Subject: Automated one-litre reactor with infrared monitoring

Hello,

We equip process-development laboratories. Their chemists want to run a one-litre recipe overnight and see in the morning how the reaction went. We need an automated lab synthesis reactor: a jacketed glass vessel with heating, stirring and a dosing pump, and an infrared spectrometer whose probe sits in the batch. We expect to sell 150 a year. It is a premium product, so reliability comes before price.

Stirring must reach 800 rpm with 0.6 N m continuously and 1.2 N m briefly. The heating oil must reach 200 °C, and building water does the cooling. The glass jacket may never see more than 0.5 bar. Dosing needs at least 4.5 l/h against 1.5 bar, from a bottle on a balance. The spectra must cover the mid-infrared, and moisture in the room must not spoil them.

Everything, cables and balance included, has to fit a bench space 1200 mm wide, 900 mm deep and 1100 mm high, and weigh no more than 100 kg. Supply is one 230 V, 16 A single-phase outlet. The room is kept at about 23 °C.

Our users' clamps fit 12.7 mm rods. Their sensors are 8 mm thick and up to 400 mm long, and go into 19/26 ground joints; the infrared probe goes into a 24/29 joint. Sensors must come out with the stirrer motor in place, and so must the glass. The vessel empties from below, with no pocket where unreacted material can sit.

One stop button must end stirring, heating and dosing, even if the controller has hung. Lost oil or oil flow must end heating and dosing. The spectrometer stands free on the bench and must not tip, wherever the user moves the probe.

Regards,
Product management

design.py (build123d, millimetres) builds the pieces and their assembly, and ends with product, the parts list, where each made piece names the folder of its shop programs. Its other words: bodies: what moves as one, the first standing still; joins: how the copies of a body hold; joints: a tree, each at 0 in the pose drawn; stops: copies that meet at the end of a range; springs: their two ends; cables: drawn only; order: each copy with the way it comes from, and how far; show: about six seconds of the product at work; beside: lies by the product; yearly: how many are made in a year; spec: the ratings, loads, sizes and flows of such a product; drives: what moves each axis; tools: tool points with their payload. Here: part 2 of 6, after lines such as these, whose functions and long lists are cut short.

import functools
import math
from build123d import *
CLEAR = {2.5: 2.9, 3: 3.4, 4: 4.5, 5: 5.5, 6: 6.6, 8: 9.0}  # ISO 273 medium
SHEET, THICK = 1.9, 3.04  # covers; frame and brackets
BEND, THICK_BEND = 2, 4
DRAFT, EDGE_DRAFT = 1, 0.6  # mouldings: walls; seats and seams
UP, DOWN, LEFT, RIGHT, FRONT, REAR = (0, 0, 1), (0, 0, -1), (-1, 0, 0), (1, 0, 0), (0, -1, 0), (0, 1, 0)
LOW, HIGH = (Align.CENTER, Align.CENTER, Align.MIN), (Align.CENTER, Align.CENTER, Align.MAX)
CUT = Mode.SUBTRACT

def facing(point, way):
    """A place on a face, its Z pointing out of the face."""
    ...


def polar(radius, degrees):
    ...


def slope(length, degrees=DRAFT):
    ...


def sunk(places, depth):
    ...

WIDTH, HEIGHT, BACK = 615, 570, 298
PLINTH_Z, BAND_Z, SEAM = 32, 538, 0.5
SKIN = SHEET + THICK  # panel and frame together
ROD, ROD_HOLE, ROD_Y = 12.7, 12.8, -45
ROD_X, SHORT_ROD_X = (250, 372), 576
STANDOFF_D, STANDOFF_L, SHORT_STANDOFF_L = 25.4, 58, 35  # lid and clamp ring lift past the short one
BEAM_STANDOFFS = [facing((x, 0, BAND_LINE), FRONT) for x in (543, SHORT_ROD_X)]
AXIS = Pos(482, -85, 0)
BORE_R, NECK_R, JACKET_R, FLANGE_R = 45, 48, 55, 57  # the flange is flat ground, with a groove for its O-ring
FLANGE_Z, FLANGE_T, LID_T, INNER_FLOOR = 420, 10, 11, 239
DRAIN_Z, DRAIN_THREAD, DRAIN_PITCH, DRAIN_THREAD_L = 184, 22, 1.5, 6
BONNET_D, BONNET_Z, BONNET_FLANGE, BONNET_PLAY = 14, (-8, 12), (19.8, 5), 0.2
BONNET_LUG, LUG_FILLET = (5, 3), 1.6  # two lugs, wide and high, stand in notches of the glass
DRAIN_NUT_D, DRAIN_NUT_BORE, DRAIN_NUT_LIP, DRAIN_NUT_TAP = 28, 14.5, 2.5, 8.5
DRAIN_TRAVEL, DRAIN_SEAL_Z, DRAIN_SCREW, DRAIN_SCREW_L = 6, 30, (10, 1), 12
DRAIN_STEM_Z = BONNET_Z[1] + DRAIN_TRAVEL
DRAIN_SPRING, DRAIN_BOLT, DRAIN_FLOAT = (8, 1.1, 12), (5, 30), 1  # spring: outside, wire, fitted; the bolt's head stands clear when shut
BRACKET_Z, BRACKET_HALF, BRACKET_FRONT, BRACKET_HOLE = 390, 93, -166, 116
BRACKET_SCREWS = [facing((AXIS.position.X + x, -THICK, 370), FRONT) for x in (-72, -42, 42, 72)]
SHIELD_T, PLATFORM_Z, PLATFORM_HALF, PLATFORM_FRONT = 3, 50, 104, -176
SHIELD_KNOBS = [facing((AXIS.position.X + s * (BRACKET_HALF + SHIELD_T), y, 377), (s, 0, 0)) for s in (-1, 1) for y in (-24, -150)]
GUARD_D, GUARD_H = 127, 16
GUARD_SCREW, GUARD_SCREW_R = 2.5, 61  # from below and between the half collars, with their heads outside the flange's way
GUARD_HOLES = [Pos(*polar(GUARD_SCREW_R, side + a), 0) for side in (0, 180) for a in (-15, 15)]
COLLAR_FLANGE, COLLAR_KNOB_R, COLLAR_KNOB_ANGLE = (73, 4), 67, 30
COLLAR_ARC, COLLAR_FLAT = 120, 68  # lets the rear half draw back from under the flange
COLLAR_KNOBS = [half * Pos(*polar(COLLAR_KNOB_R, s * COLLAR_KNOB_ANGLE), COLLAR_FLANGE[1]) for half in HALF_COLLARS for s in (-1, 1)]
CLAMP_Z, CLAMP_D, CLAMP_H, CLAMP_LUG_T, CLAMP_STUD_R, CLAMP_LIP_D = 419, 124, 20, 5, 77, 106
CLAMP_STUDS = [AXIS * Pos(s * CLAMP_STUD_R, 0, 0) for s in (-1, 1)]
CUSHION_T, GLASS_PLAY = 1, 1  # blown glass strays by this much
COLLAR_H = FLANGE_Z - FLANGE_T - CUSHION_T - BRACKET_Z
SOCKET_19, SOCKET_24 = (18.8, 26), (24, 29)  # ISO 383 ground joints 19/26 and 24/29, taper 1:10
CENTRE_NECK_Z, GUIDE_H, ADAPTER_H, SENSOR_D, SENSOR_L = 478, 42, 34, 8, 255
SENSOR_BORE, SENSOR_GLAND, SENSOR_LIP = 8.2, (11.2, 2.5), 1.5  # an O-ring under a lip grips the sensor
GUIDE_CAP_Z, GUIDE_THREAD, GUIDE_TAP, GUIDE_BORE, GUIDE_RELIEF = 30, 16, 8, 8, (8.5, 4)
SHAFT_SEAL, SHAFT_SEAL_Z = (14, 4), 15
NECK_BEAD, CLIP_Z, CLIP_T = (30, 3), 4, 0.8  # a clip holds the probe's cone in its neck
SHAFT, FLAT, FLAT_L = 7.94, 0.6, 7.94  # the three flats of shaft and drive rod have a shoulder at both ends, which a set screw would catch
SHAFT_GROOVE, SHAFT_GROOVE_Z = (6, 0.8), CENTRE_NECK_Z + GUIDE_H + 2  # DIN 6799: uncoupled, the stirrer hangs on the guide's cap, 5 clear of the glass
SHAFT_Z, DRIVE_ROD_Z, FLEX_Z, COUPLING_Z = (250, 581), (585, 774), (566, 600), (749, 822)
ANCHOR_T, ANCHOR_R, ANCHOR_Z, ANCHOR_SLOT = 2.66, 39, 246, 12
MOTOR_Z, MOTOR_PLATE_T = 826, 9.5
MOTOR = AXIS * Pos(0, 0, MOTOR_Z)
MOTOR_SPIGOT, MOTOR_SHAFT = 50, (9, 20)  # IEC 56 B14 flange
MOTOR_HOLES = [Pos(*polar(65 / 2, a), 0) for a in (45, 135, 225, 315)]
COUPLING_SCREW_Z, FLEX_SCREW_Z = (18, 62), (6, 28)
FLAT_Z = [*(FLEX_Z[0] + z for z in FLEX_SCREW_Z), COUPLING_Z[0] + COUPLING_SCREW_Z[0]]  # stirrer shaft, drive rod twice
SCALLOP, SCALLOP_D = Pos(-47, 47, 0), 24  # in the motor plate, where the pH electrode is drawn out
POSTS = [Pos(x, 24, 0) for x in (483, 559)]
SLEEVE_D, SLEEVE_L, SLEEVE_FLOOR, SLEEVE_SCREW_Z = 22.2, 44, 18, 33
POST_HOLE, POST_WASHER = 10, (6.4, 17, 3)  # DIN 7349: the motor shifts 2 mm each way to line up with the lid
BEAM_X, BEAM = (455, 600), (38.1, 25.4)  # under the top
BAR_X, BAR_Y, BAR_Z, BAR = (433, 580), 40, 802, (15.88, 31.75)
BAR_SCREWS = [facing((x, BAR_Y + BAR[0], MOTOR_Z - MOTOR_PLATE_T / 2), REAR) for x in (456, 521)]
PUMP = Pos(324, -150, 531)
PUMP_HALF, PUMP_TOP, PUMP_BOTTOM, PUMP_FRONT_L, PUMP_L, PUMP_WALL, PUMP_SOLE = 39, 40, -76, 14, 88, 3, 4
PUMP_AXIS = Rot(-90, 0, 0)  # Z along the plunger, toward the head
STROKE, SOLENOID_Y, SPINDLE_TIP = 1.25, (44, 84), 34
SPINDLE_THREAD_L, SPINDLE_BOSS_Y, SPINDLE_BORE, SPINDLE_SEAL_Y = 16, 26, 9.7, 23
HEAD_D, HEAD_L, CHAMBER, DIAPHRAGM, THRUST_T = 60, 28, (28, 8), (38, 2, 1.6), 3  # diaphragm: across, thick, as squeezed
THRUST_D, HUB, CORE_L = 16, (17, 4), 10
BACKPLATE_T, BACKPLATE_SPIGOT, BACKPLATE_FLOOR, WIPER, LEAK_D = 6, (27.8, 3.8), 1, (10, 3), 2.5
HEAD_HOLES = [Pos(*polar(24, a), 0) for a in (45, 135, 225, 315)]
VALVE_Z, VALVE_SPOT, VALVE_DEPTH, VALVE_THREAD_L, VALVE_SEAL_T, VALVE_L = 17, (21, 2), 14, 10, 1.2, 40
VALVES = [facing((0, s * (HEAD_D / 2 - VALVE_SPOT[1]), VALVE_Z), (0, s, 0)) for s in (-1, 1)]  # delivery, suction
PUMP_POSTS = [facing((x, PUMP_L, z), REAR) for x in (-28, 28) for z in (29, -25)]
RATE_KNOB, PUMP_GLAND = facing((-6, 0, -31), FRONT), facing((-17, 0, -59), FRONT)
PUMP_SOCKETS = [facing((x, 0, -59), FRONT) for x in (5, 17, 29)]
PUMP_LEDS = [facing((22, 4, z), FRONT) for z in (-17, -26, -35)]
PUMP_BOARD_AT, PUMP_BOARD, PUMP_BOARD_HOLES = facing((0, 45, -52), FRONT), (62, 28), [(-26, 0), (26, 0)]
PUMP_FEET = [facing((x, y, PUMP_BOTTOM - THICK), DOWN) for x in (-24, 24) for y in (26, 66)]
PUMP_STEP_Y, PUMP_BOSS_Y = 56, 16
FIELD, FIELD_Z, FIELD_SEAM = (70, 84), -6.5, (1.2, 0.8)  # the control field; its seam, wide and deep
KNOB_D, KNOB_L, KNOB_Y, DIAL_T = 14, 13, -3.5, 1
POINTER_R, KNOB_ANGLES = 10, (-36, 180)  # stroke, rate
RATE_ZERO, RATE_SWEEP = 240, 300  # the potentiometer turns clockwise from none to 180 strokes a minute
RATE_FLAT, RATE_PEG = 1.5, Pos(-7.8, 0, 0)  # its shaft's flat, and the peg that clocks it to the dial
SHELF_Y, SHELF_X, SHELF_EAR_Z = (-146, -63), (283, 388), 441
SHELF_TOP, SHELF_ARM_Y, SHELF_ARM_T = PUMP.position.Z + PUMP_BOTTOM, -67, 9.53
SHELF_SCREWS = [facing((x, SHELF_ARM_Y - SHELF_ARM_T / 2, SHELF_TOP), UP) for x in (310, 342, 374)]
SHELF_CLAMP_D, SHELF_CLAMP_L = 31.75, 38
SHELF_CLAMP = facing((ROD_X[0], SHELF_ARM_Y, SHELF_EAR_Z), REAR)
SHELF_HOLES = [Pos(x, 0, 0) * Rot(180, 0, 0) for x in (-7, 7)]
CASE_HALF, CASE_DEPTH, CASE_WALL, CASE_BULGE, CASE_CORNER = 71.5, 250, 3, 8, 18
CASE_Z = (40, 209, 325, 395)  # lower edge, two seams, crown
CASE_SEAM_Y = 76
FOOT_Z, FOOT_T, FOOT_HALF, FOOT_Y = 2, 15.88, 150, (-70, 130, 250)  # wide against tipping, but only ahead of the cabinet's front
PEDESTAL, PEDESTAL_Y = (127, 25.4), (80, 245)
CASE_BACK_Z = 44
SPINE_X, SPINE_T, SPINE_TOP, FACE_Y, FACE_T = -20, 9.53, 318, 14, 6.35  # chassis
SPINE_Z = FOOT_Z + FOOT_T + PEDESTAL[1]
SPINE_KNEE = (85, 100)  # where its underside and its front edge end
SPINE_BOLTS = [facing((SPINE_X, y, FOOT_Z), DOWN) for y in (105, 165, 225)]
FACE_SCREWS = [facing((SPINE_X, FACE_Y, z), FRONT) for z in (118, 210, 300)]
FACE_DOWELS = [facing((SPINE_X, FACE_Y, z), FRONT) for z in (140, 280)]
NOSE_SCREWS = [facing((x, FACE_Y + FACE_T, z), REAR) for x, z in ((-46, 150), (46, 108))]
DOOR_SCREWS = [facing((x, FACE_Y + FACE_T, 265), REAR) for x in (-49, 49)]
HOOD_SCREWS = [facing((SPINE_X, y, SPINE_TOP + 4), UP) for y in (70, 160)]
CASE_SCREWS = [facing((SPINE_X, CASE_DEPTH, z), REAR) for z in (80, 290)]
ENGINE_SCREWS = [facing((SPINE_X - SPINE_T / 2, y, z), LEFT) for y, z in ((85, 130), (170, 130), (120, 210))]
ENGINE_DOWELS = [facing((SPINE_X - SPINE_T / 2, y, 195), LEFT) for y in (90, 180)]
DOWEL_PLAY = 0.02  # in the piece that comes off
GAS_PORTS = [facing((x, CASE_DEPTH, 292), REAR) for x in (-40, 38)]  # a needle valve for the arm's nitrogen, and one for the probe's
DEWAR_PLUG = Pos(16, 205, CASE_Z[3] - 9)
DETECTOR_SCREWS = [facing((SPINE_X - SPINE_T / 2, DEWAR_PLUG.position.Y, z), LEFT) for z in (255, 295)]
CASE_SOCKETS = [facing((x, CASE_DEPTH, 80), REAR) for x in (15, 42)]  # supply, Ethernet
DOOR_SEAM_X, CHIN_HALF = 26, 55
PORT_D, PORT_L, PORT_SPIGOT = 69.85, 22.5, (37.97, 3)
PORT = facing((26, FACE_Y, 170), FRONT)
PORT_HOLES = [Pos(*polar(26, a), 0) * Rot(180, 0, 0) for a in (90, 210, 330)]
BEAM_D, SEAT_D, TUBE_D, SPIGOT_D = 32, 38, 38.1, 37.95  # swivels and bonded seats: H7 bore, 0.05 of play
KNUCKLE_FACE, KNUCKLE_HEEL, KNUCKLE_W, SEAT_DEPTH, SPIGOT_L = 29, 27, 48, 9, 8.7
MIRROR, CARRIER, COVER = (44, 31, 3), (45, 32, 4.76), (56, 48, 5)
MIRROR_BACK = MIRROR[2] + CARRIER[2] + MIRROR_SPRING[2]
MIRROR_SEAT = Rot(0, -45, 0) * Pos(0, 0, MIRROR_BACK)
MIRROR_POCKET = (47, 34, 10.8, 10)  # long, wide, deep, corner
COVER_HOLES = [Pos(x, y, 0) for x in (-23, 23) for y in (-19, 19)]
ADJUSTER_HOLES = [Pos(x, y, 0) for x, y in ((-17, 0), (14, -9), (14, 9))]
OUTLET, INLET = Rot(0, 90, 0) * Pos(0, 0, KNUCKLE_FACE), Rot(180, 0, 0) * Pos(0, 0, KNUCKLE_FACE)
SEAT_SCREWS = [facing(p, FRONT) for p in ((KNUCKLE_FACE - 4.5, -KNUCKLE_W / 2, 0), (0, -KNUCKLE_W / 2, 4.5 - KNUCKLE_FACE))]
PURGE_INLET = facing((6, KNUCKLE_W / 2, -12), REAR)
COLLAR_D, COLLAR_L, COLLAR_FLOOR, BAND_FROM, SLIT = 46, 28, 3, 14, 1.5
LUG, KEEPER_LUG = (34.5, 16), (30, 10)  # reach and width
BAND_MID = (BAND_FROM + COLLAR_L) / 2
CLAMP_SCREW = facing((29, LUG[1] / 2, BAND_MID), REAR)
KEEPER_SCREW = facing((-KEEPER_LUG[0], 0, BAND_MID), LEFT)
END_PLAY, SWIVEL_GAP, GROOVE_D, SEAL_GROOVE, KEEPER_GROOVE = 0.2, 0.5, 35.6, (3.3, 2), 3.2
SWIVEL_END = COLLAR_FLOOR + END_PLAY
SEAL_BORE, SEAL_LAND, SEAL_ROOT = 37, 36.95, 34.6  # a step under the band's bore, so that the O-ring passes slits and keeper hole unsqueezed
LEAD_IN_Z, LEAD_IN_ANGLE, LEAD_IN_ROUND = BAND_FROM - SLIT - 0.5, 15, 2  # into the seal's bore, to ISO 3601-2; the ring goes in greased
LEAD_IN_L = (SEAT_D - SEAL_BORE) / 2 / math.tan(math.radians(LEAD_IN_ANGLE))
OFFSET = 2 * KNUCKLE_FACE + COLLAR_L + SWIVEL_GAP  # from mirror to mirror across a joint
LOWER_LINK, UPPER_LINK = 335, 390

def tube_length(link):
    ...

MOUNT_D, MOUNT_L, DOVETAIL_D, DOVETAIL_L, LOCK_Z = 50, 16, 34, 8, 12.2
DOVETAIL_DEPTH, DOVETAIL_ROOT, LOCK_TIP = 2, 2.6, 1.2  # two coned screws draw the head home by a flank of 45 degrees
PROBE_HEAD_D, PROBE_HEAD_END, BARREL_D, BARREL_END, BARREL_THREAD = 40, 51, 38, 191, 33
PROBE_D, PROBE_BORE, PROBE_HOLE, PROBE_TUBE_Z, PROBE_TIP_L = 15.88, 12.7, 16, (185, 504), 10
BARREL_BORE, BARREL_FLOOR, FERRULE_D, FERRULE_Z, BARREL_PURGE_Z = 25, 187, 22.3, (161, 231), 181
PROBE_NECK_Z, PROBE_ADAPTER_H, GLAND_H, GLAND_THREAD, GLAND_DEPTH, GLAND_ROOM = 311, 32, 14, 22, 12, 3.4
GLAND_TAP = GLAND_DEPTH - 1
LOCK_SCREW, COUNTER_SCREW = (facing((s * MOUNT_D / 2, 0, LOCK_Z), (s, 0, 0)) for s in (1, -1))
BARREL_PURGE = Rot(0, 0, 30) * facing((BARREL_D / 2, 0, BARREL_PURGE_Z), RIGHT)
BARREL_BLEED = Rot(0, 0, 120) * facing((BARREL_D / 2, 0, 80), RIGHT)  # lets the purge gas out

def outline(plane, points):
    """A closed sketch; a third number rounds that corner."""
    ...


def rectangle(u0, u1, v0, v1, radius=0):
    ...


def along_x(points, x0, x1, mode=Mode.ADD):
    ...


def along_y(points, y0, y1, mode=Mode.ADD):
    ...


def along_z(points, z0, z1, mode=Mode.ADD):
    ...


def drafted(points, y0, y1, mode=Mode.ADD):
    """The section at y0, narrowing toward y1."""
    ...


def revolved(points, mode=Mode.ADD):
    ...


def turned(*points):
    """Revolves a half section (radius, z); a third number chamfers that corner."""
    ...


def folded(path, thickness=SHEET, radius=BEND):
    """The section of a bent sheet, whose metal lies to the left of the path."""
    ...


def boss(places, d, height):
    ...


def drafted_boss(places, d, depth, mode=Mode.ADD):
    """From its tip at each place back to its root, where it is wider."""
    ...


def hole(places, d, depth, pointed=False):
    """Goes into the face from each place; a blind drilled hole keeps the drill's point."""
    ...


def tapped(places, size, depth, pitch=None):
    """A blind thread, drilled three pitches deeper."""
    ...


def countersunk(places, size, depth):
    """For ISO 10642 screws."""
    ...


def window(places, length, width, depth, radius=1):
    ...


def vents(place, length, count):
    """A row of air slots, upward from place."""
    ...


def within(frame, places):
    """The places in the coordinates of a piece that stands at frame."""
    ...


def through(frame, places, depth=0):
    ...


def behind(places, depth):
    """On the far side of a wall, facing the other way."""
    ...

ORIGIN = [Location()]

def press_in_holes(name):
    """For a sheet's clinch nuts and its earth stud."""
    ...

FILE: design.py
def make_standoff():
    with BuildPart() as standoff:
        turned((0, 0), (STANDOFF_D / 2, 0, 0.5), (STANDOFF_D / 2, STANDOFF_L, 1), (0, STANDOFF_L))
        tapped([Rot(180, 0, 0)], 8, 16)
        hole([Pos(0, 0, STANDOFF_L)], 6, STANDOFF_L + ROD_Y)
        hole([facing((0, STANDOFF_D / 2, -ROD_Y), REAR)], ROD_HOLE, STANDOFF_D)
    return standoff.part


def make_short_standoff():
    with BuildPart() as standoff:
        turned((0, 0), (STANDOFF_D / 2, 0, 0.5), (STANDOFF_D / 2, SHORT_STANDOFF_L, 1), (0, SHORT_STANDOFF_L))
        tapped([Rot(180, 0, 0)], 8, 16)
    return standoff.part


def make_sleeve():
    with BuildPart() as sleeve:
        turned((3, 0), (SLEEVE_D / 2, 0, 0.5), (SLEEVE_D / 2, SLEEVE_L, 1.5), (ROD_HOLE / 2, SLEEVE_L, 0.5), (ROD_HOLE / 2, SLEEVE_FLOOR), (3, SLEEVE_FLOOR))
        hole([facing((0, SLEEVE_D / 2, SLEEVE_SCREW_Z), REAR)], 5, SLEEVE_D / 2)
    return sleeve.part


def make_post_beam():
    # Takes the motor's overhang into the front frame
    with BuildPart() as beam:
        along_x(rectangle(SKIN, SKIN + BEAM[0], HEIGHT - SHEET - BEAM[1], HEIGHT - SHEET), *BEAM_X)
        hole(BEAM_STANDOFFS, CLEAR[8], 50)
        hole([post * Pos(0, 0, HEIGHT) for post in POSTS], CLEAR[6], 30)
    return beam.part


def make_motor_plate():
    """Its origin is the middle of the motor's flange."""
    right, rear = BAR_X[1] - AXIS.position.X, BAR_Y - AXIS.position.Y
    with BuildPart() as plate:
        along_z([(-42, -42, 30), (42, -42, 30), (right, rear - 30, 20), (right, rear), (-42, rear)], -MOTOR_PLATE_T, 0)
        hole([SCALLOP], SCALLOP_D, MOTOR_PLATE_T)
        hole(ORIGIN, MOTOR_SPIGOT, MOTOR_PLATE_T)
        hole(MOTOR_HOLES, CLEAR[5], MOTOR_PLATE_T)
        hole(within(AXIS, POSTS), POST_HOLE, MOTOR_PLATE_T)
        tapped(within(MOTOR, sunk(BAR_SCREWS, BAR[0])), 5, 12)
    return plate.part


def make_back_bar():
    with BuildPart() as bar:
        along_x(rectangle(BAR_Y, BAR_Y + BAR[0], BAR_Z, BAR_Z + BAR[1]), *BAR_X)
        hole(BAR_SCREWS, CLEAR[5], BAR[0])
    return bar.part


def make_coupling():
    length = COUPLING_Z[1] - COUPLING_Z[0]
    with BuildPart() as coupling:
        turned((0, 0), (8, 0, 1), (8, 9), (10, 11), (10, 39), (9, 40), (9, length, 0.5), (0, length))
        hole([Rot(180, 0, 0)], 8, length)
        hole([Pos(0, 0, length)], MOTOR_SHAFT[0], 19, pointed=True)
        hole([facing((10, 0, z), RIGHT) for z in COUPLING_SCREW_Z], 4, 10)
    return coupling.part


def flats(*heights):
    for z in heights:
        along_y(rectangle(SHAFT / 2 - FLAT, SHAFT, z - FLAT_L / 2, z + FLAT_L / 2), -SHAFT, SHAFT, CUT)


def make_drive_rod():
    length = DRIVE_ROD_Z[1] - DRIVE_ROD_Z[0]
    with BuildPart() as bar:
        boss(ORIGIN, SHAFT, length)
        flats(*(z - DRIVE_ROD_Z[0] for z in FLAT_Z[1:]))
    return bar.part


def make_stirrer_shaft():
    length, groove = SHAFT_Z[1] - SHAFT_Z[0], SHAFT_GROOVE_Z - SHAFT_Z[0]
    with BuildPart() as shaft:
        boss(ORIGIN, SHAFT, length)
        revolved(rectangle(SHAFT_GROOVE[0] / 2, SHAFT, groove, groove + SHAFT_GROOVE[1]), CUT)
        flats(FLAT_Z[0] - SHAFT_Z[0])
        along_y(rectangle(-ANCHOR_T / 2 - 0.02, ANCHOR_T / 2 + 0.02, 0, ANCHOR_SLOT), -SHAFT, SHAFT, CUT)
    return shaft.part


def make_anchor():
    # Follows the vessel's floor 7 mm clear and stays under the probes
    hub, tip, inner = SHAFT_Z[0] + ANCHOR_SLOT - ANCHOR_Z, 39, ANCHOR_R - 6
    with BuildPart() as anchor:
        along_x([(-ANCHOR_R, 0, 34), (ANCHOR_R, 0, 34), (ANCHOR_R, tip, 2), (inner, tip, 2), (inner, hub, 18), (-inner, hub, 18), (-inner, tip, 2), (-ANCHOR_R, tip, 2)], -ANCHOR_T / 2, ANCHOR_T / 2)
    return anchor.part


# ================================================================ vessel support, lid fittings and shield
def make_vessel_bracket():
    x = AXIS.position.X
    with BuildPart() as bracket:
        along_y(folded([(x + BRACKET_HALF, BRACKET_Z - 22), (x + BRACKET_HALF, BRACKET_Z), (x - BRACKET_HALF, BRACKET_Z), (x - BRACKET_HALF, BRACKET_Z - 22)], THICK, THICK_BEND), BRACKET_FRONT + 3, -10)
        along_x(folded([(0, BRACKET_Z - 30), (0, BRACKET_Z), (-20, BRACKET_Z)], THICK, THICK_BEND), x - BRACKET_HALF + 10, x + BRACKET_HALF - 10)
        top = Pos(0, 0, BRACKET_Z)
        hole([AXIS * top], BRACKET_HOLE, THICK)
        hole(BRACKET_SCREWS, CLEAR[5], THICK)
        hole(SHIELD_KNOBS + COLLAR_KNOBS, 4, 8)
        hole([stud * top for stud in CLAMP_STUDS], 6, THICK)
        hole(through(AXIS * top, GUARD_HOLES), GUARD_SCREW, THICK)
    return bracket.part


def make_guard_ring():
    with BuildPart() as ring:
        revolved(rectangle(BRACKET_HOLE / 2, GUARD_D / 2, -GUARD_H, 0))
        hole(GUARD_HOLES, CLEAR[GUARD_SCREW], GUARD_H)
    return ring.part


def collar_arc(*section):
    inner, radius = NECK_R + GLASS_PLAY, COLLAR_FLANGE[0]
    revolved([(inner, 0), *section, (inner, section[-1][1])])
    along_z(rectangle(polar(inner, COLLAR_ARC / 2)[0], COLLAR_FLAT, -radius, radius), 0, COLLAR_H, Mode.INTERSECT)


def make_half_collar():
    """Two of them close round the vessel's neck and carry its flange, and with it the lid clamp's force."""
    radius, thick = COLLAR_FLANGE
    with BuildPart() as half:
        collar_arc((radius, 0), (radius, thick), (FLANGE_R - 1, thick), (FLANGE_R - 1, COLLAR_H))
        hole([Pos(*polar(COLLAR_KNOB_R, s * COLLAR_KNOB_ANGLE), thick) for s in (-1, 1)], CLEAR[4], thick)
    return half.part


def make_collar_pad():
    # Keeps the half collar off the glass
    with BuildPart() as pad:
        collar_arc((FLANGE_R - 1, 0), (FLANGE_R - 1, CUSHION_T))
    return pad.part


def make_clamp_ring():
    with BuildPart() as ring:
        boss(ORIGIN, CLAMP_D, CLAMP_H)
        with BuildSketch() as ears:
            Circle(CLAMP_D / 2)
            SlotCenterToCenter(2 * CLAMP_STUD_R, 18)
            fillet([v for v in ears.vertices() if 50 < abs(v.X) < CLAMP_D / 2 and abs(v.Y) > 1], 8)
        extrude(amount=CLAMP_LUG_T)
        hole([Pos(0, 0, CLAMP_H)], CLAMP_LIP_D, CLAMP_H)
        hole([Rot(180, 0, 0)], 2 * (FLANGE_R + GLASS_PLAY), FLANGE_Z + LID_T + CUSHION_T - CLAMP_Z)
        hole([Pos(s * CLAMP_STUD_R, 0, CLAMP_LUG_T) for s in (-1, 1)], CLEAR[6], CLAMP_LUG_T)
    return ring.part


def make_cushion():
    # Keeps the clamp ring off the glass
    with BuildPart() as ring:
        revolved(rectangle(CLAMP_LIP_D / 2 - 2, FLANGE_R + GLASS_PLAY - 0.1, 0, CUSHION_T))
    return ring.part


def taper(socket):
    """The cone of a PTFE fitting, a little tight in its ground socket, whose mouth is at z = 0."""
    mouth, length = socket
    return ((mouth - length / 10) / 2 + 0.02, -length, 0.5), (mouth / 2 + 0.02, 0)


def make_stirrer_guide():
    """The shaft runs only above the glass, where the PTFE is free to grow with the heat."""
    (relief, land), top = GUIDE_RELIEF, [Pos(0, 0, GUIDE_CAP_Z)]
    with BuildPart() as guide:
        turned((GUIDE_BORE / 2, -SOCKET_19[1]), *taper(SOCKET_19), (10, 1), (10, GUIDE_CAP_Z, 0.3), (GUIDE_BORE / 2, GUIDE_CAP_Z))
        hole([facing((0, 0, -SOCKET_19[1]), DOWN)], relief, SOCKET_19[1] + land, pointed=True)
        hole(top, SHAFT_SEAL[0], GUIDE_CAP_Z - SHAFT_SEAL_Z)
        hole(top, GUIDE_THREAD - 1, GUIDE_CAP_Z - SHAFT_SEAL_Z - SHAFT_SEAL[1])
        hole(top, GUIDE_THREAD, GUIDE_TAP)
    return guide.part


def make_guide_cap():
    """Shuts in the shaft's seal, and is its second bearing; z = 0 is the guide's top."""
    nose, crest, end, top = SHAFT_SEAL_Z + SHAFT_SEAL[1] - GUIDE_CAP_Z, GUIDE_THREAD / 2, 1 - GUIDE_TAP, GUIDE_H - GUIDE_CAP_Z
    with BuildPart() as cap:
        turned((GUIDE_BORE / 2, nose), (crest - 1.1, nose, 0.3), (crest - 1.1, end), (crest, end, 0.7), (crest, -2), (crest - 0.8, -2), (crest - 0.8, 0), (10, 0, 0.3), (10, top, 1), (GUIDE_BORE / 2, top))
    return cap.part


def make_port_adapter():
    with BuildPart() as adapter:
        turned((SENSOR_BORE / 2, -SOCKET_19[1]), *taper(SOCKET_19), (9.6, 1), (9.6, 8), (10.5, 8), (10.5, ADAPTER_H - 3), (12, ADAPTER_H - 3), (12, ADAPTER_H, 0.5), (SENSOR_BORE / 2, ADAPTER_H))
        hole([Pos(0, 0, ADAPTER_H - SENSOR_LIP)], *SENSOR_GLAND)
    return adapter.part


def make_probe_adapter():
    with BuildPart() as adapter:
        turned((PROBE_HOLE / 2, -SOCKET_24[1]), *taper(SOCKET_24), (12.02, 1), (14, 1), (14, CLIP_Z), (12, CLIP_Z), (12, 12), (15, 12), (15, PROBE_ADAPTER_H, 1), (PROBE_HOLE / 2, PROBE_ADAPTER_H))
        hole([Pos(0, 0, PROBE_ADAPTER_H)], GLAND_THREAD - 1, GLAND_DEPTH + GLAND_ROOM)  # the O-ring lies on this floor
        hole([Pos(0, 0, PROBE_ADAPTER_H)], GLAND_THREAD, GLAND_TAP)
    return adapter.part


def make_gland_nut():
    """Shuts in the O-ring, which the adapter's bore squeezes onto the probe."""
    crest, root = GLAND_THREAD / 2, GLAND_THREAD / 2 - 0.8
    with BuildPart() as nut:
        turned((PROBE_HOLE / 2, -GLAND_DEPTH), (root, -GLAND_DEPTH), (root, 2.5 - GLAND_DEPTH), (crest, 3.3 - GLAND_DEPTH), (crest, -2), (root, -2), (root, 0), (12.5, 0), (12.5, GLAND_H, 1), (PROBE_HOLE / 2, GLAND_H))
    return nut.part


def make_drain_stem():
    """Its cone shuts the glass seat flush with the vessel's floor; its collar meets the bonnet while the O-ring is still in its bore."""
    tip, groove = INNER_FLOOR - DRAIN_Z, (DRAIN_SEAL_Z - 1, DRAIN_SEAL_Z + 1)
    with BuildPart() as stem:
        turned((0, DRAIN_STEM_Z), (6.5, DRAIN_STEM_Z), (6.5, DRAIN_STEM_Z + 2), (4.95, DRAIN_STEM_Z + 2), (4.95, groove[0]), (3.8, groove[0]), (3.8, groove[1]), (4.95, groove[1]),
               (4.95, groove[1] + 1), (3.9, groove[1] + 2), (3.9, tip - 4), (3, tip), (0, tip))
        tapped([facing((0, 0, DRAIN_STEM_Z), DOWN)], 4, 9.5)
    return stem.part


def bonnet_key(play=0):
    """The section of the bonnet's spigot with its two lugs; with play, that of the notched glass."""
    with BuildSketch(mode=Mode.PRIVATE) as key:
        Circle(BONNET_D / 2 + play)
        Rectangle(2 * DRAIN_THREAD, BONNET_LUG[0] + 2 * play)
        fillet([v for v in key.vertices() if abs(v.X) < BONNET_D and abs(v.Y) > 1], LUG_FILLET - play)
    return key.sketch


def bonnet_blank():
    """As turned: its flange still has the lugs' height."""
    (end, top), (flange, thick), r, bore = BONNET_Z, BONNET_FLANGE, BONNET_D / 2, DRAIN_SCREW[0] / 2
    with BuildPart() as blank:
        turned((bore, end), (r, end, 0.3), (r, -thick), (flange / 2, -thick), (flange / 2, BONNET_LUG[1]), (r, BONNET_LUG[1]), (r, top, 0.5), (bore, top))
    return blank.part


def make_drain_bonnet():
    """Takes the knob's torque at both stops and hands it to the glass by its lugs, so that none reaches the nut."""
    with BuildPart() as bonnet:
        add(bonnet_blank())
        with BuildSketch() as waste:
            Circle(DRAIN_THREAD / 2)
            add(bonnet_key(), mode=CUT)
        extrude(waste.sketch, BONNET_LUG[1], mode=CUT)
    return bonnet.part


def make_drain_nut():
    """Draws the bonnet's flange against the end of the glass; the bonnet stands out through it, so the knob never touches it."""
    seat, bore = -BONNET_FLANGE[1], DRAIN_NUT_BORE / 2
    mouth = [Pos(0, 0, DRAIN_THREAD_L)]
    with BuildPart() as nut:
        turned((bore, seat - DRAIN_NUT_LIP), (DRAIN_NUT_D / 2, seat - DRAIN_NUT_LIP, 0.5), (DRAIN_NUT_D / 2, DRAIN_THREAD_L, 1.5), (bore, DRAIN_THREAD_L))
        hole(mouth, DRAIN_THREAD - DRAIN_PITCH, DRAIN_THREAD_L - seat)
        hole(mouth, DRAIN_THREAD, DRAIN_NUT_TAP)
    return nut.part


def make_drain_knob():
    """Screwed home on the bonnet, it shuts the valve through the spring, which takes up the stem's growth with heat."""
    crest, seat, end, top = DRAIN_SCREW[0] / 2, BONNET_Z[0], BONNET_Z[0] - 10, DRAIN_STEM_Z - DRAIN_SPRING[2]
    bore, floor = DRAIN_BOLT[0] / 2 + 0.1, DRAIN_STEM_Z - DRAIN_BOLT[1] + DRAIN_FLOAT
    with BuildPart() as knob:
        turned((bore, end), (16.5, end, 3), (16.5, seat, 1), (crest - 0.75, seat), (crest - 0.75, top - DRAIN_SCREW_L), (crest, top - DRAIN_SCREW_L), (crest, top, 0.7), (bore, top))
        hole([facing((0, 0, end), DOWN)], 10, floor - end)
    return knob.part


def make_drain_spring():
    outside, wire, length = DRAIN_SPRING
    return make_ring(outside - 2 * wire, outside, length)


def make_shield():
    x, half = AXIS.position.X, BRACKET_HALF + SHIELD_T
    with BuildPart() as shield:
        along_z(folded([(x - half, -5), (x - half, BRACKET_FRONT - SHIELD_T), (x + half, BRACKET_FRONT - SHIELD_T), (x + half, -5)], SHIELD_T, 3), PLATFORM_Z, BRACKET_Z)
        hole(SHIELD_KNOBS, 7, SHIELD_T)
    return shield.part


def make_platform():
    """The shield and the receiving flask stand on it."""
    x0, x1 = AXIS.position.X - PLATFORM_HALF, AXIS.position.X + PLATFORM_HALF
    with BuildPart() as platform:
        along_y(folded([(x1, 0), (x1, PLATFORM_Z), (x0, PLATFORM_Z), (x0, 0)]), PLATFORM_FRONT + 4.5, -4.5)
        along_x(folded([(0, 0), (0, PLATFORM_Z), (PLATFORM_FRONT, PLATFORM_Z), (PLATFORM_FRONT, 0)]), x0 + 4.5, x1 - 4.5)
        press_in_holes("Platform")
    return platform.part


# ================================================================ dosing pump
def sole_z(y):
    """The upper face of the housing's sole, which thins toward both ends."""
    return PUMP_BOTTOM + PUMP_SOLE - slope(abs(y - PUMP_STEP_Y), EDGE_DRAFT)


def housing_room():
    half, wall = PUMP_HALF - 2 - PUMP_WALL, PUMP_STEP_Y - PUMP_WALL
    with BuildPart() as room:
        drafted(rectangle(-half, half, PUMP_BOTTOM - 10, PUMP_TOP - 2 - PUMP_WALL, 3), PUMP_FRONT_L, SOLENOID_Y[1])
        along_x([(0, sole_z(0)), (wall, sole_z(wall), 1), (wall, -42, 6), (SOLENOID_Y[1], -31.3, 1), (SOLENOID_Y[1], PUMP_TOP), (0, PUMP_TOP)], -PUMP_HALF, PUMP_HALF, Mode.INTERSECT)
    return room.part


def make_pump_housing():
    half, heel = PUMP_HALF - 2, 78
    with BuildPart() as housing:
        drafted(rectangle(-half, half, PUMP_BOTTOM - 10, PUMP_TOP - 2, 6), PUMP_FRONT_L, PUMP_L)
        along_x([(0, PUMP_BOTTOM), (heel, PUMP_BOTTOM), (heel, sole_z(heel)), (PUMP_STEP_Y, sole_z(PUMP_STEP_Y), 2), (PUMP_STEP_Y, -44, 4), (PUMP_L, -33), (PUMP_L, PUMP_TOP), (0, PUMP_TOP)], -PUMP_HALF, PUMP_HALF, Mode.INTERSECT)
        add(housing_room(), mode=CUT)
        rear = PUMP_AXIS * Pos(0, 0, PUMP_L)
        drafted_boss([facing((0, SOLENOID_Y[1], 0), FRONT)], CHAMBER[0], PUMP_L - SOLENOID_Y[1], CUT)
        hole([rear * p for p in HEAD_HOLES] + PUMP_POSTS, CLEAR[4], PUMP_L - SOLENOID_Y[1])
        seats = [PUMP_BOARD_AT * Pos(x, y, 0) for x, y in PUMP_BOARD_HOLES]
        drafted_boss(seats, 6, 8.5)
        hole(seats, 2.3, 8.6)
        hole(PUMP_FEET, CLEAR[4], THICK + PUMP_SOLE + 1)
    return housing.part


def make_pump_front():
    face = PUMP_SOLE
    with BuildPart() as front:
        drafted(rectangle(-PUMP_HALF, PUMP_HALF, PUMP_BOTTOM + SEAM, PUMP_TOP, 7), PUMP_FRONT_L, 0)
        fillet(front.faces().sort_by(Axis.Y)[0].edges(), 2.5)
        drafted(rectangle(face - PUMP_HALF, PUMP_HALF - face, PUMP_BOTTOM + face, PUMP_TOP - face, 3), PUMP_FRONT_L, face, CUT)
        with BuildSketch(Plane.XZ) as seam:  # round the control field, over the sockets
            with Locations((0, FIELD_Z)):
                RectangleRounded(*FIELD, 3)
                RectangleRounded(*(side - 2 * FIELD_SEAM[0] for side in FIELD), 3 - FIELD_SEAM[0], mode=CUT)
        extrude(seam.sketch, FIELD_SEAM[1], dir=REAR, mode=CUT)
        guide = [facing((0, SPINDLE_BOSS_Y, 0), REAR)]
        drafted_boss(guide, 13.5, SPINDLE_BOSS_Y - face)
        hole(guide, 8, SPINDLE_BOSS_Y)
        seat = SPINDLE_BOSS_Y - SPINDLE_THREAD_L - 3
        drafted_boss(behind(guide, seat), SPINDLE_BORE - 0.1, seat, CUT)
        ends = sunk(PUMP_POSTS, PUMP_L - PUMP_BOSS_Y)
        drafted_boss(ends, 8, PUMP_BOSS_Y - face)
        hole(ends, 3.3, PUMP_BOSS_Y - face)
        hole(ends, 4, 9.5)
        for places, d in (([RATE_KNOB], 7.2), ([RATE_KNOB * RATE_PEG], 2.6), (PUMP_SOCKETS, 8.2), ([PUMP_GLAND], 12.2)):
            drafted_boss(behind(places, face), d, face, CUT)
        hole(sunk(PUMP_LEDS, -face), 3.2, face)
    return front.part


def make_pump_head():
    # The dosing chamber between its two valves
    seat = DIAPHRAGM[0] / 2 + 0.5
    with BuildPart() as head:
        turned((0, CHAMBER[1]), (CHAMBER[0] / 2, CHAMBER[1]), (CHAMBER[0] / 2, DIAPHRAGM[2], 0.5), (seat, DIAPHRAGM[2]), (seat, 0), (HEAD_D / 2, 0, 0.5), (HEAD_D / 2, HEAD_L, 2), (0, HEAD_L))
        hole(sunk(HEAD_HOLES, -HEAD_L), CLEAR[4], HEAD_L)
        hole(sunk(VALVES, -VALVE_SPOT[1]), *VALVE_SPOT)
        hole(VALVES, 9, VALVE_DEPTH)  # each valve's O-ring lies on this floor
        hole(VALVES, 10, VALVE_THREAD_L + 1.5)
        hole(VALVES, 3, VALVE_DEPTH + 5, pointed=True)
        hole([facing((0, s * 11, 0), DOWN) for s in (-1, 1)], 3, VALVE_Z + 2, pointed=True)
    return head.part


def make_head_plate():
    # Spreads the screws' force over the PTFE
    with BuildPart() as plate:
        boss(ORIGIN, HEAD_D - 2, SHEET)
        hole(sunk(HEAD_HOLES, -SHEET), CLEAR[4], SHEET)
    return plate.part


def make_backplate():
    # Should the diaphragm tear, the reagent drips out here and not into the solenoid
    spigot, length = BACKPLATE_SPIGOT
    with BuildPart() as plate:
        turned((3.15, -length), (spigot / 2, -length, 0.4), (spigot / 2, 0), (HEAD_D / 2, 0, 0.5), (HEAD_D / 2, BACKPLATE_T, 0.5),
               (CHAMBER[0] / 2, BACKPLATE_T, 0.5), (CHAMBER[0] / 2, BACKPLATE_FLOOR), (3.15, BACKPLATE_FLOOR))
        hole([facing((0, 0, -length), DOWN)], *WIPER)
        hole(sunk(HEAD_HOLES, -BACKPLATE_T), CLEAR[4], BACKPLATE_T)
        hole([facing((0, HEAD_D / 2, BACKPLATE_T / 2), REAR)], LEAK_D, (HEAD_D - CHAMBER[0]) / 2 + 1)
    return plate.part


def make_thrust_piece():
    with BuildPart() as piece:
        turned((CLEAR[4] / 2, 0), (THRUST_D / 2, 0, 0.5), (THRUST_D / 2, THRUST_T, 0.5), (CLEAR[4] / 2, THRUST_T))
    return piece.part


def make_stroke_spindle():
    """One turn of its M8 thread takes up the whole stroke, and an O-ring's friction keeps the setting; z = 0 is the pump's face."""
    end, land, groove, collar = SPINDLE_THREAD_L + 1, SPINDLE_BORE / 2 - 0.15, (SPINDLE_SEAL_Y - 1, SPINDLE_SEAL_Y + 1), SPINDLE_BOSS_Y + 4
    with BuildPart() as spindle:
        turned((0, -12), (2.98, -12, 0.5), (2.98, 0), (4, 1), (4, end), (3.1, end), (3.1, end + 3), (land, end + 3), (land, groove[0]), (3.55, groove[0]), (3.55, groove[1]), (land, groove[1]),
               (land, SPINDLE_BOSS_Y), (6, SPINDLE_BOSS_Y), (6, collar, 0.5), (2.5, collar), (2.5, SPINDLE_TIP, 0.5), (0, SPINDLE_TIP))
    return spindle.part

def make_knob():
    """Fluted, with its pointer along X."""
    with BuildPart() as knob:
        with BuildSketch() as plan:
            Circle(KNOB_D / 2)
            touch = math.degrees(math.acos(KNOB_D / 2 / (POINTER_R + 0.4)))
            Polygon(polar(KNOB_D / 2, -touch), (POINTER_R + 0.4, 0), polar(KNOB_D / 2, touch), align=None)
            fillet(plan.vertices().sort_by(Axis.X)[-1], 0.8)
            with Locations(*[polar(KNOB_D / 2 + 1.9, s * a) for a in (70, 110, 150) for s in (-1, 1)]):
                Circle(2.5, mode=CUT)
        extrude(amount=KNOB_L)
        hole([Rot(180, 0, 0)], 6, 9.5, pointed=True)
        hole([facing((-KNOB_D / 2, 0, 5), LEFT)], 3, KNOB_D / 2)
    return knob.part


def dial(d, bore, ticks):
    with BuildPart() as disc:
        revolved(rectangle(bore / 2, d / 2, 0, DIAL_T))
        with Locations(*[Rot(0, 0, angle) * Pos(d / 2 - 1.5, 0, DIAL_T) for angle in ticks]):
            Box(2, 0.2, 0.3, align=HIGH, mode=CUT)
    return disc.part


def make_stroke_dial():
    return dial(25, 9, range(0, 360, 36))


def make_rate_dial():
    """Ten steps of 18 strokes a minute, from stop to stop of the potentiometer."""
    return dial(19, 7.3, [RATE_ZERO - RATE_SWEEP * k / 10 for k in range(11)])


def make_return_spring():
    with BuildPart() as spring:
        revolved(rectangle(4.8, 6, 0, 14 + STROKE))
    return spring.part


def make_pump_shelf():
    with BuildPart() as shelf:
        along_z(rectangle(*SHELF_X, *SHELF_Y, 4), SHELF_TOP - THICK, SHELF_TOP)
        hole(through(PUMP, PUMP_FEET), CLEAR[4], THICK)
        countersunk(SHELF_SCREWS, 4, THICK)
    return shelf.part


def make_shelf_arm():
    under, ear = SHELF_TOP - THICK, SHELF_CLAMP_D / 2
    with BuildPart() as arm:
        along_y([(SHELF_X[1], under), (SHELF_X[1], under - 12, 5), (SHELF_X[0] + 12, under - 12, 30), (ROD_X[0], SHELF_EAR_Z - ear), (ROD_X[0], under)], SHELF_ARM_Y - SHELF_ARM_T, SHELF_ARM_Y)
        boss(sunk([SHELF_CLAMP], SHELF_ARM_T), SHELF_CLAMP_D, SHELF_ARM_T)
        hole(through(SHELF_CLAMP, SHELF_HOLES, -SHELF_ARM_T), CLEAR[5], SHELF_ARM_T)
        hole(SHELF_SCREWS, 4, 20)
    return arm.part


def make_shelf_clamp():
    rod_z = ROD_Y - SHELF_ARM_Y
    with BuildPart() as clamp:
        turned((0, 0), (SHELF_CLAMP_D / 2, 0, 0.5), (SHELF_CLAMP_D / 2, SHELF_CLAMP_L, 1), (0, SHELF_CLAMP_L))
        tapped(SHELF_HOLES, 5, 9)
        hole([facing((0, SHELF_CLAMP_D / 2, rod_z), REAR)], ROD_HOLE, SHELF_CLAMP_D)
        hole([facing((SHELF_CLAMP_D / 2, 0, rod_z), RIGHT)], 6, SHELF_CLAMP_D / 2)
    return clamp.part


# ================================================================ spectrometer
@functools.cache
def case_body(wall, z0=0, taper=0):
    """The case's outer form, or with a wall the room inside it: a bulged front, a rounded crown and an undercut chin."""
    half, rear, corner = CASE_HALF - wall, CASE_DEPTH - wall, CASE_BULGE / 2 + wall
    cheek = half - slope(CASE_SEAM_Y - corner)
    with BuildPart() as body:
        with BuildSketch(Plane.XY.offset(z0)) as plan:
            with BuildLine():
                Polyline((cheek, corner), (half, CASE_SEAM_Y), (half, rear), (-half, rear), (-half, CASE_SEAM_Y), (-cheek, corner))
                ThreePointArc((-cheek, corner), (0, corner - CASE_BULGE), (cheek, corner))
            make_face()
            fillet(plan.vertices().group_by(Axis.Y)[-1], CASE_CORNER - wall)
            fillet(plan.vertices().group_by(Axis.Y)[0], 5 - wall)
        extrude(amount=CASE_Z[3] + 1 - z0, taper=taper)
        crown, chin, lift = CASE_Z[3] - wall, CASE_Z[0] - 25, 1.25 * wall
        side = [(-10, 94 + lift), (-10 + (94 + lift - chin) * 76 / 54, chin), (CASE_DEPTH + 5, chin), (CASE_DEPTH + 5, crown - 14), (170, crown, 300), (42, crown, 70), (-10, crown - 32 - wall / 5)]
        along_x(side, -CASE_HALF - 1, CASE_HALF + 1, Mode.INTERSECT)
    return body.part


def case_front(z0, z1, screws):
    """A band of the case's front, with bosses for the face plate's screws."""
    add(case_body(0))
    add(case_body(CASE_WALL), mode=CUT)
    edge = slope(CASE_SEAM_Y + 10, EDGE_DRAFT)
    along_x([(-10, z0 + edge), (CASE_SEAM_Y, z0), (CASE_SEAM_Y, z1), (-10, z1 - edge)], -CASE_HALF - 1, CASE_HALF + 1, Mode.INTERSECT)
    drafted_boss(sunk(screws, FACE_T), 7, FACE_Y - 1)
    drafted_boss([foot * Rot(180, 0, 0) for foot in sunk(screws, FACE_T + FACE_Y - 3)], 2.4, FACE_Y - 3, CUT)


def sink(marks, depth):
    """Sinks the case's front by this depth, within the marks as seen from the front."""
    add(extrude(marks, CASE_SEAM_Y, dir=REAR, mode=Mode.PRIVATE) - Pos(0, depth, 0) * case_body(0), mode=CUT)


def arch(y, foot, spring, crown, under=None):
    """A field of the chin: straight sides from foot to spring, an arc over the crown, and below a line, or an arc through under."""
    with BuildSketch(Plane.XZ.offset(-y), mode=Mode.PRIVATE) as field:
        with BuildLine():
            ThreePointArc((-CHIN_HALF, spring), (0, crown), (CHIN_HALF, spring))
            for x in (-CHIN_HALF, CHIN_HALF):
                Line((x, spring), (x, foot))
            if under:
                ThreePointArc((-CHIN_HALF, foot), (0, under), (CHIN_HALF, foot))
            else:
                Line((-CHIN_HALF, foot), (CHIN_HALF, foot))
        make_face()
    return field.sketch


def make_nose():
    with BuildPart() as nose:
        case_front(CASE_Z[0], CASE_Z[1], NOSE_SCREWS)
        drafted_boss([PORT * Rot(180, 0, 0)], PORT_D + 1, 30, CUT)
        sink(arch(-10, 47, 74, 80), 1.3)  # the chin's sunk panel
        extrude(arch(35, 73, 76, 84, 78), 45, dir=FRONT, taper=-DRAFT, mode=CUT)  # the arched grip and air inlet over it
    return nose.part


def make_door():
    with BuildPart() as door:
        case_front(CASE_Z[1] + 0.2, CASE_Z[2] - 0.2, DOOR_SCREWS)
        sink(outline(Plane.XZ.offset(10), rectangle(DOOR_SEAM_X - 0.6, DOOR_SEAM_X + 0.6, CASE_Z[1], CASE_Z[2])), 0.8)  # its upright seam
    return door.part


def hood_wells(d=9, z0=SPINE_TOP + 4, z1=CASE_Z[3]):
    """The two deep wells of the hood's screws."""
    with BuildPart() as wells:
        drafted_boss([facing((screw.position.X, screw.position.Y, z0), DOWN) for screw in HOOD_SCREWS], d, z1 - z0)
    return wells.part


def make_hood():
    with BuildPart() as hood:
        add(case_body(0, CASE_Z[2], DRAFT))
        add(case_body(CASE_WALL, CASE_Z[2], DRAFT), mode=CUT)
        add(hood_wells(14, SPINE_TOP, CASE_Z[3] - CASE_WALL / 2))
        add(hood_wells(), mode=CUT)
        hole(HOOD_SCREWS, CLEAR[4], 4)
        drafted_boss([DEWAR_PLUG * Pos(0, 0, -4) * Rot(180, 0, 0)], 16, 14, CUT)
        for side in (-1, 1):  # flutes
            with Locations(*[Pos(side * (CASE_HALF + 2.1), 115 + 14 * k, CASE_Z[2]) * Rot(0, -side * DRAFT, 0) * Pos(0, 0, 4) for k in range(8)]):
                Cylinder(3, CASE_Z[3] - CASE_Z[2], align=LOW, mode=CUT)
    return hood.part


def make_case_back():
    path = [(CASE_HALF, CASE_SEAM_Y + SEAM), (CASE_HALF, CASE_DEPTH), (-CASE_HALF, CASE_DEPTH), (-CASE_HALF, CASE_SEAM_Y + SEAM)]
    with BuildPart() as back:
        along_z(folded(path, SHEET, CASE_CORNER - SHEET), CASE_BACK_Z, CASE_Z[2] - SEAM)
        hole(CASE_SCREWS, CLEAR[4], SHEET)
        hole(CASE_SOCKETS, 12.2, SHEET)
        hole(GAS_PORTS, 10.2, SHEET)
        vents(facing((18, CASE_DEPTH, 195), REAR), 50, 8)  # air outlet
    return back.part


def make_foot():
    front, step, rear = FOOT_Y
    side = [(FOOT_HALF, front, 22), (FOOT_HALF, step, 22), (FOOT_HALF - 50, step, 12), (FOOT_HALF - 60, rear, 22)]
    with BuildPart() as foot:
        along_z(side + [(-x, y, r) for x, y, r in side[::-1]], FOOT_Z, FOOT_Z + FOOT_T)
        chamfer(foot.faces().sort_by(Axis.Z)[-1].edges(), 4)
        countersunk(SPINE_BOLTS, 5, FOOT_T)
    return foot.part


def make_pedestal():
    with BuildPart() as pedestal:
        along_y(rectangle(-PEDESTAL[0] / 2, PEDESTAL[0] / 2, FOOT_Z + FOOT_T, SPINE_Z), *PEDESTAL_Y)
        hole(SPINE_BOLTS, CLEAR[5], SPINE_Z)
    return pedestal.part


def make_spine():
    # The optical bench, on edge: its milled front edge and four dowels square the port to the interferometer
    front, rear = FACE_Y + FACE_T, CASE_DEPTH - SHEET
    with BuildPart() as spine:
        along_x([(front, SPINE_KNEE[1]), (SPINE_KNEE[0], SPINE_Z), (rear, SPINE_Z), (rear, SPINE_TOP), (front, SPINE_TOP)], SPINE_X - SPINE_T / 2, SPINE_X + SPINE_T / 2)
        tapped(sunk(SPINE_BOLTS, SPINE_Z - FOOT_Z) + sunk(FACE_SCREWS, FACE_T), 5, 14)
        tapped(sunk(HOOD_SCREWS, 4) + sunk(CASE_SCREWS, SHEET), 4, 10)
        hole(ENGINE_SCREWS + DETECTOR_SCREWS, CLEAR[5], SPINE_T)
        hole(ENGINE_DOWELS, 5, SPINE_T)
        hole(sunk(FACE_DOWELS, FACE_T), 4, 9, pointed=True)
    return spine.part


def make_face_plate():
    # Carries the arm's port
    with BuildPart() as plate:
        along_y(rectangle(-62, 62, 100, SPINE_TOP, 5), FACE_Y, FACE_Y + FACE_T)
        hole([PORT], BEAM_D, FACE_T)
        hole([PORT], SEAT_D, PORT_SPIGOT[1] + 0.3)
        hole(FACE_DOWELS, 4 + DOWEL_PLAY, FACE_T)
        hole(FACE_SCREWS + sunk([PORT * p for p in PORT_HOLES], -FACE_T), CLEAR[5], FACE_T)
        hole(NOSE_SCREWS + DOOR_SCREWS, CLEAR[4], FACE_T)
    return plate.part


def make_port_flange():
    with BuildPart() as flange:
        spigot, length = PORT_SPIGOT
        turned((BEAM_D / 2, -length), (spigot / 2, -length, 0.5), (spigot / 2, 0), (PORT_D / 2, 0, 0.5), (PORT_D / 2, PORT_L, 3),
               (SEAT_D / 2, PORT_L, 0.5), (SEAT_D / 2, PORT_L - SEAT_DEPTH), (BEAM_D / 2, PORT_L - SEAT_DEPTH))
        tapped(PORT_HOLES, 5, 11)
        hole([facing((PORT_D / 2, 0, PORT_L - 6), RIGHT)], 4, PORT_D / 2 - BEAM_D / 2)
    return flange.part


# ================================================================ mirror arm
def knuckle_profile():
    edge = KNUCKLE_HEEL - MIRROR_BACK * math.sqrt(2)
    return [(KNUCKLE_FACE, -KNUCKLE_FACE), (KNUCKLE_FACE, KNUCKLE_HEEL), (edge, KNUCKLE_HEEL), (-KNUCKLE_HEEL, -edge), (-KNUCKLE_HEEL, -KNUCKLE_FACE)]


def make_knuckle():
    with BuildPart() as knuckle:
        along_y(knuckle_profile(), -KNUCKLE_W / 2, KNUCKLE_W / 2)
        window([MIRROR_SEAT], *MIRROR_POCKET)
        hole([INLET, OUTLET], BEAM_D, KNUCKLE_FACE + BEAM_D / 2)
        hole([INLET, OUTLET], SEAT_D, SEAT_DEPTH)
        for face in (INLET, OUTLET):
            with Locations(face):
                Cone(SEAT_D / 2, SEAT_D / 2 + 0.4, 0.4, align=HIGH, mode=CUT)
        tapped([MIRROR_SEAT * p for p in COVER_HOLES], 3, 6.5)
        hole(SEAT_SCREWS, 3, 8)
    return knuckle.part


def make_wrist_knuckle():
    """As the others, with a port for the purge gas; at the elbow a screw plugs it."""
    with BuildPart() as knuckle:
        add(make_knuckle())
        hole([PURGE_INLET], 5, 14)
    return knuckle.part


def make_mirror_cover():
    with BuildPart() as cover:
        along_z(rectangle(-COVER[0] / 2, COVER[0] / 2, -COVER[1] / 2, COVER[1] / 2, 5), 0, COVER[2])
        chamfer(cover.faces().sort_by(Axis.Z)[-1].edges(), 1)
        countersunk(sunk(COVER_HOLES + ADJUSTER_HOLES, -COVER[2]), 3, COVER[2])
    return cover.part


def make_mirror_carrier():
    # Three screws tilt it against their wave springs
    with BuildPart() as plate:
        along_z(rectangle(-CARRIER[0] / 2, CARRIER[0] / 2, -CARRIER[1] / 2, CARRIER[1] / 2, MIRROR_POCKET[3] - 1), -CARRIER[2], 0)
        hole(ADJUSTER_HOLES, 3, CARRIER[2])
    return plate.part


def make_collar():
    """The socket of a swivel: its slit band locks the tube, and a screw in the tube's groove keeps it in."""
    with BuildPart() as collar:
        turned((BEAM_D / 2, -SPIGOT_L), (SPIGOT_D / 2, -SPIGOT_L, 0.5), (SPIGOT_D / 2, 0), (COLLAR_D / 2, 0), (COLLAR_D / 2, COLLAR_L), (BEAM_D / 2, COLLAR_L))
        with BuildSketch(Plane.XY.offset(BAND_FROM)) as band:
            Circle(COLLAR_D / 2)
            RectangleRounded(LUG[0], LUG[1], 2, align=(Align.MIN, Align.CENTER))
            RectangleRounded(KEEPER_LUG[0], KEEPER_LUG[1], 2, align=(Align.MAX, Align.CENTER))
            fillet([v for v in band.vertices() if abs(math.hypot(v.X, v.Y) - COLLAR_D / 2) < 0.01], 3.5)
        extrude(amount=COLLAR_L - BAND_FROM)
        hole([Pos(0, 0, COLLAR_L)], SEAT_D, COLLAR_L - LEAD_IN_Z)
        revolved([(0, COLLAR_FLOOR), (SEAL_BORE / 2, COLLAR_FLOOR), (SEAL_BORE / 2, LEAD_IN_Z - LEAD_IN_L, LEAD_IN_ROUND), (SEAT_D / 2, LEAD_IN_Z), (0, LEAD_IN_Z)], CUT)
        with Locations(Pos(0, 0, COLLAR_L)):
            Cone(SEAT_D / 2, SEAT_D / 2 + 0.5, 0.5, align=HIGH, mode=CUT)
        along_z(rectangle(0, COLLAR_D, -COLLAR_D, COLLAR_D), BAND_FROM - SLIT, BAND_FROM, CUT)
        along_z(rectangle(0, COLLAR_D, -SLIT / 2, SLIT / 2), BAND_FROM, COLLAR_L, CUT)
        hole([CLAMP_SCREW], 6, LUG[1])
        hole([CLAMP_SCREW], CLEAR[6], LUG[1] / 2)
        hole([KEEPER_SCREW], 3, KEEPER_LUG[0] - BEAM_D / 2)
    return collar.part


def conduit(length):
    """A beam tube: z = 0 is its swivel end, with grooves for the O-ring and the keeper screw; the other end is bonded into a knuckle."""
    r, land, shoulder, keeper = SPIGOT_D / 2, SEAL_LAND / 2, LEAD_IN_Z - COLLAR_FLOOR, BAND_MID - SWIVEL_END
    grooves = [(land, SEAL_ROOT / 2, SEAL_GROOVE[0], sum(SEAL_GROOVE)), (r, GROOVE_D / 2, keeper - KEEPER_GROOVE / 2, keeper + KEEPER_GROOVE / 2)]
    seal_groove, keeper_groove = ([(rim, z0), (root, z0), (root, z1), (rim, z1)] for rim, root, z0, z1 in grooves)
    steps = [*seal_groove, (land, shoulder - (r - land)), (r, shoulder), *keeper_groove]
    middle = [(r, 26), (TUBE_D / 2, 26.5), (TUBE_D / 2, length - 10.5), (r, length - 10)] if length > 50 else []
    with BuildPart() as tube:
        turned((BEAM_D / 2, 0), (land, 0, 0.8), *steps, *middle, (r, length, 0.5), (BEAM_D / 2, length))
    return tube.part


def make_nipple():
    return conduit(tube_length(OFFSET))


def make_lower_tube():
    return conduit(tube_length(LOWER_LINK))


def make_upper_tube():
    return conduit(tube_length(UPPER_LINK))


# ================================================================ probe
def make_probe_mount():
    floor = MOUNT_L - DOVETAIL_L - END_PLAY
    with BuildPart() as mount:
        turned((13, -SPIGOT_L), (SPIGOT_D / 2, -SPIGOT_L, 0.5), (SPIGOT_D / 2, 0), (MOUNT_D / 2, 0, 0.5), (MOUNT_D / 2, MOUNT_L, 1), (DOVETAIL_D / 2, MOUNT_L, 0.5), (DOVETAIL_D / 2, floor), (13, floor))
        hole([LOCK_SCREW, COUNTER_SCREW], 4, 10)
    return mount.part


def make_probe_head():
    r, top = DOVETAIL_D / 2 - 0.05, MOUNT_L - DOVETAIL_L
    groove = [(r, LOCK_Z - DOVETAIL_DEPTH), (r - DOVETAIL_DEPTH, LOCK_Z), (r - DOVETAIL_DEPTH, LOCK_Z + DOVETAIL_ROOT), (r, LOCK_Z + DOVETAIL_ROOT)]
    with BuildPart() as head:
        turned((12.5, top), (r, top, 0.6), *groove, (r, MOUNT_L), (PROBE_HEAD_D / 2, MOUNT_L, 0.5), (PROBE_HEAD_D / 2, PROBE_HEAD_END, 0.5),
               (15.3, PROBE_HEAD_END), (15.3, PROBE_HEAD_END + 3), (BARREL_THREAD / 2, PROBE_HEAD_END + 3), (BARREL_THREAD / 2, PROBE_HEAD_END + 12, 1.1), (11, PROBE_HEAD_END + 12), (11, top + 12), (12.5, top + 12))
    return head.part


def make_barrel():
    with BuildPart() as barrel:
        throat = FERRULE_D / 2 + 0.1
        turned((throat, PROBE_HEAD_END), (BARREL_D / 2, PROBE_HEAD_END, 0.5), (BARREL_D / 2, BARREL_END, 5), (throat, BARREL_END))
        mouth = [facing((0, 0, PROBE_HEAD_END), DOWN)]
        hole(mouth, BARREL_BORE, BARREL_FLOOR - PROBE_HEAD_END)
        hole(mouth, BARREL_THREAD - 1.5, 19)
        hole(mouth, BARREL_THREAD, 14.5)
        hole([BARREL_PURGE], 5, 13)
        hole([BARREL_BLEED], 1.5, 13)
    return barrel.part


def make_ferrule():
    """Carries the probe tube in the barrel; its groove and cross hole lead the purge gas in above the tube."""
    r, groove = BARREL_BORE / 2 - 0.05, (BARREL_PURGE_Z - 2, BARREL_PURGE_Z + 2)
    with BuildPart() as ferrule:
        turned((PROBE_HOLE / 2, FERRULE_Z[0]), (r, FERRULE_Z[0], 0.5), (r, groove[0]), (r - 2, groove[0]), (r - 2, groove[1]), (r, groove[1]), (r, BARREL_FLOOR),
               (FERRULE_D / 2, BARREL_FLOOR), (FERRULE_D / 2, FERRULE_Z[1], 2), (PROBE_HOLE / 2, FERRULE_Z[1]))
        hole([BARREL_PURGE], 3, BARREL_D / 2)
    return ferrule.part
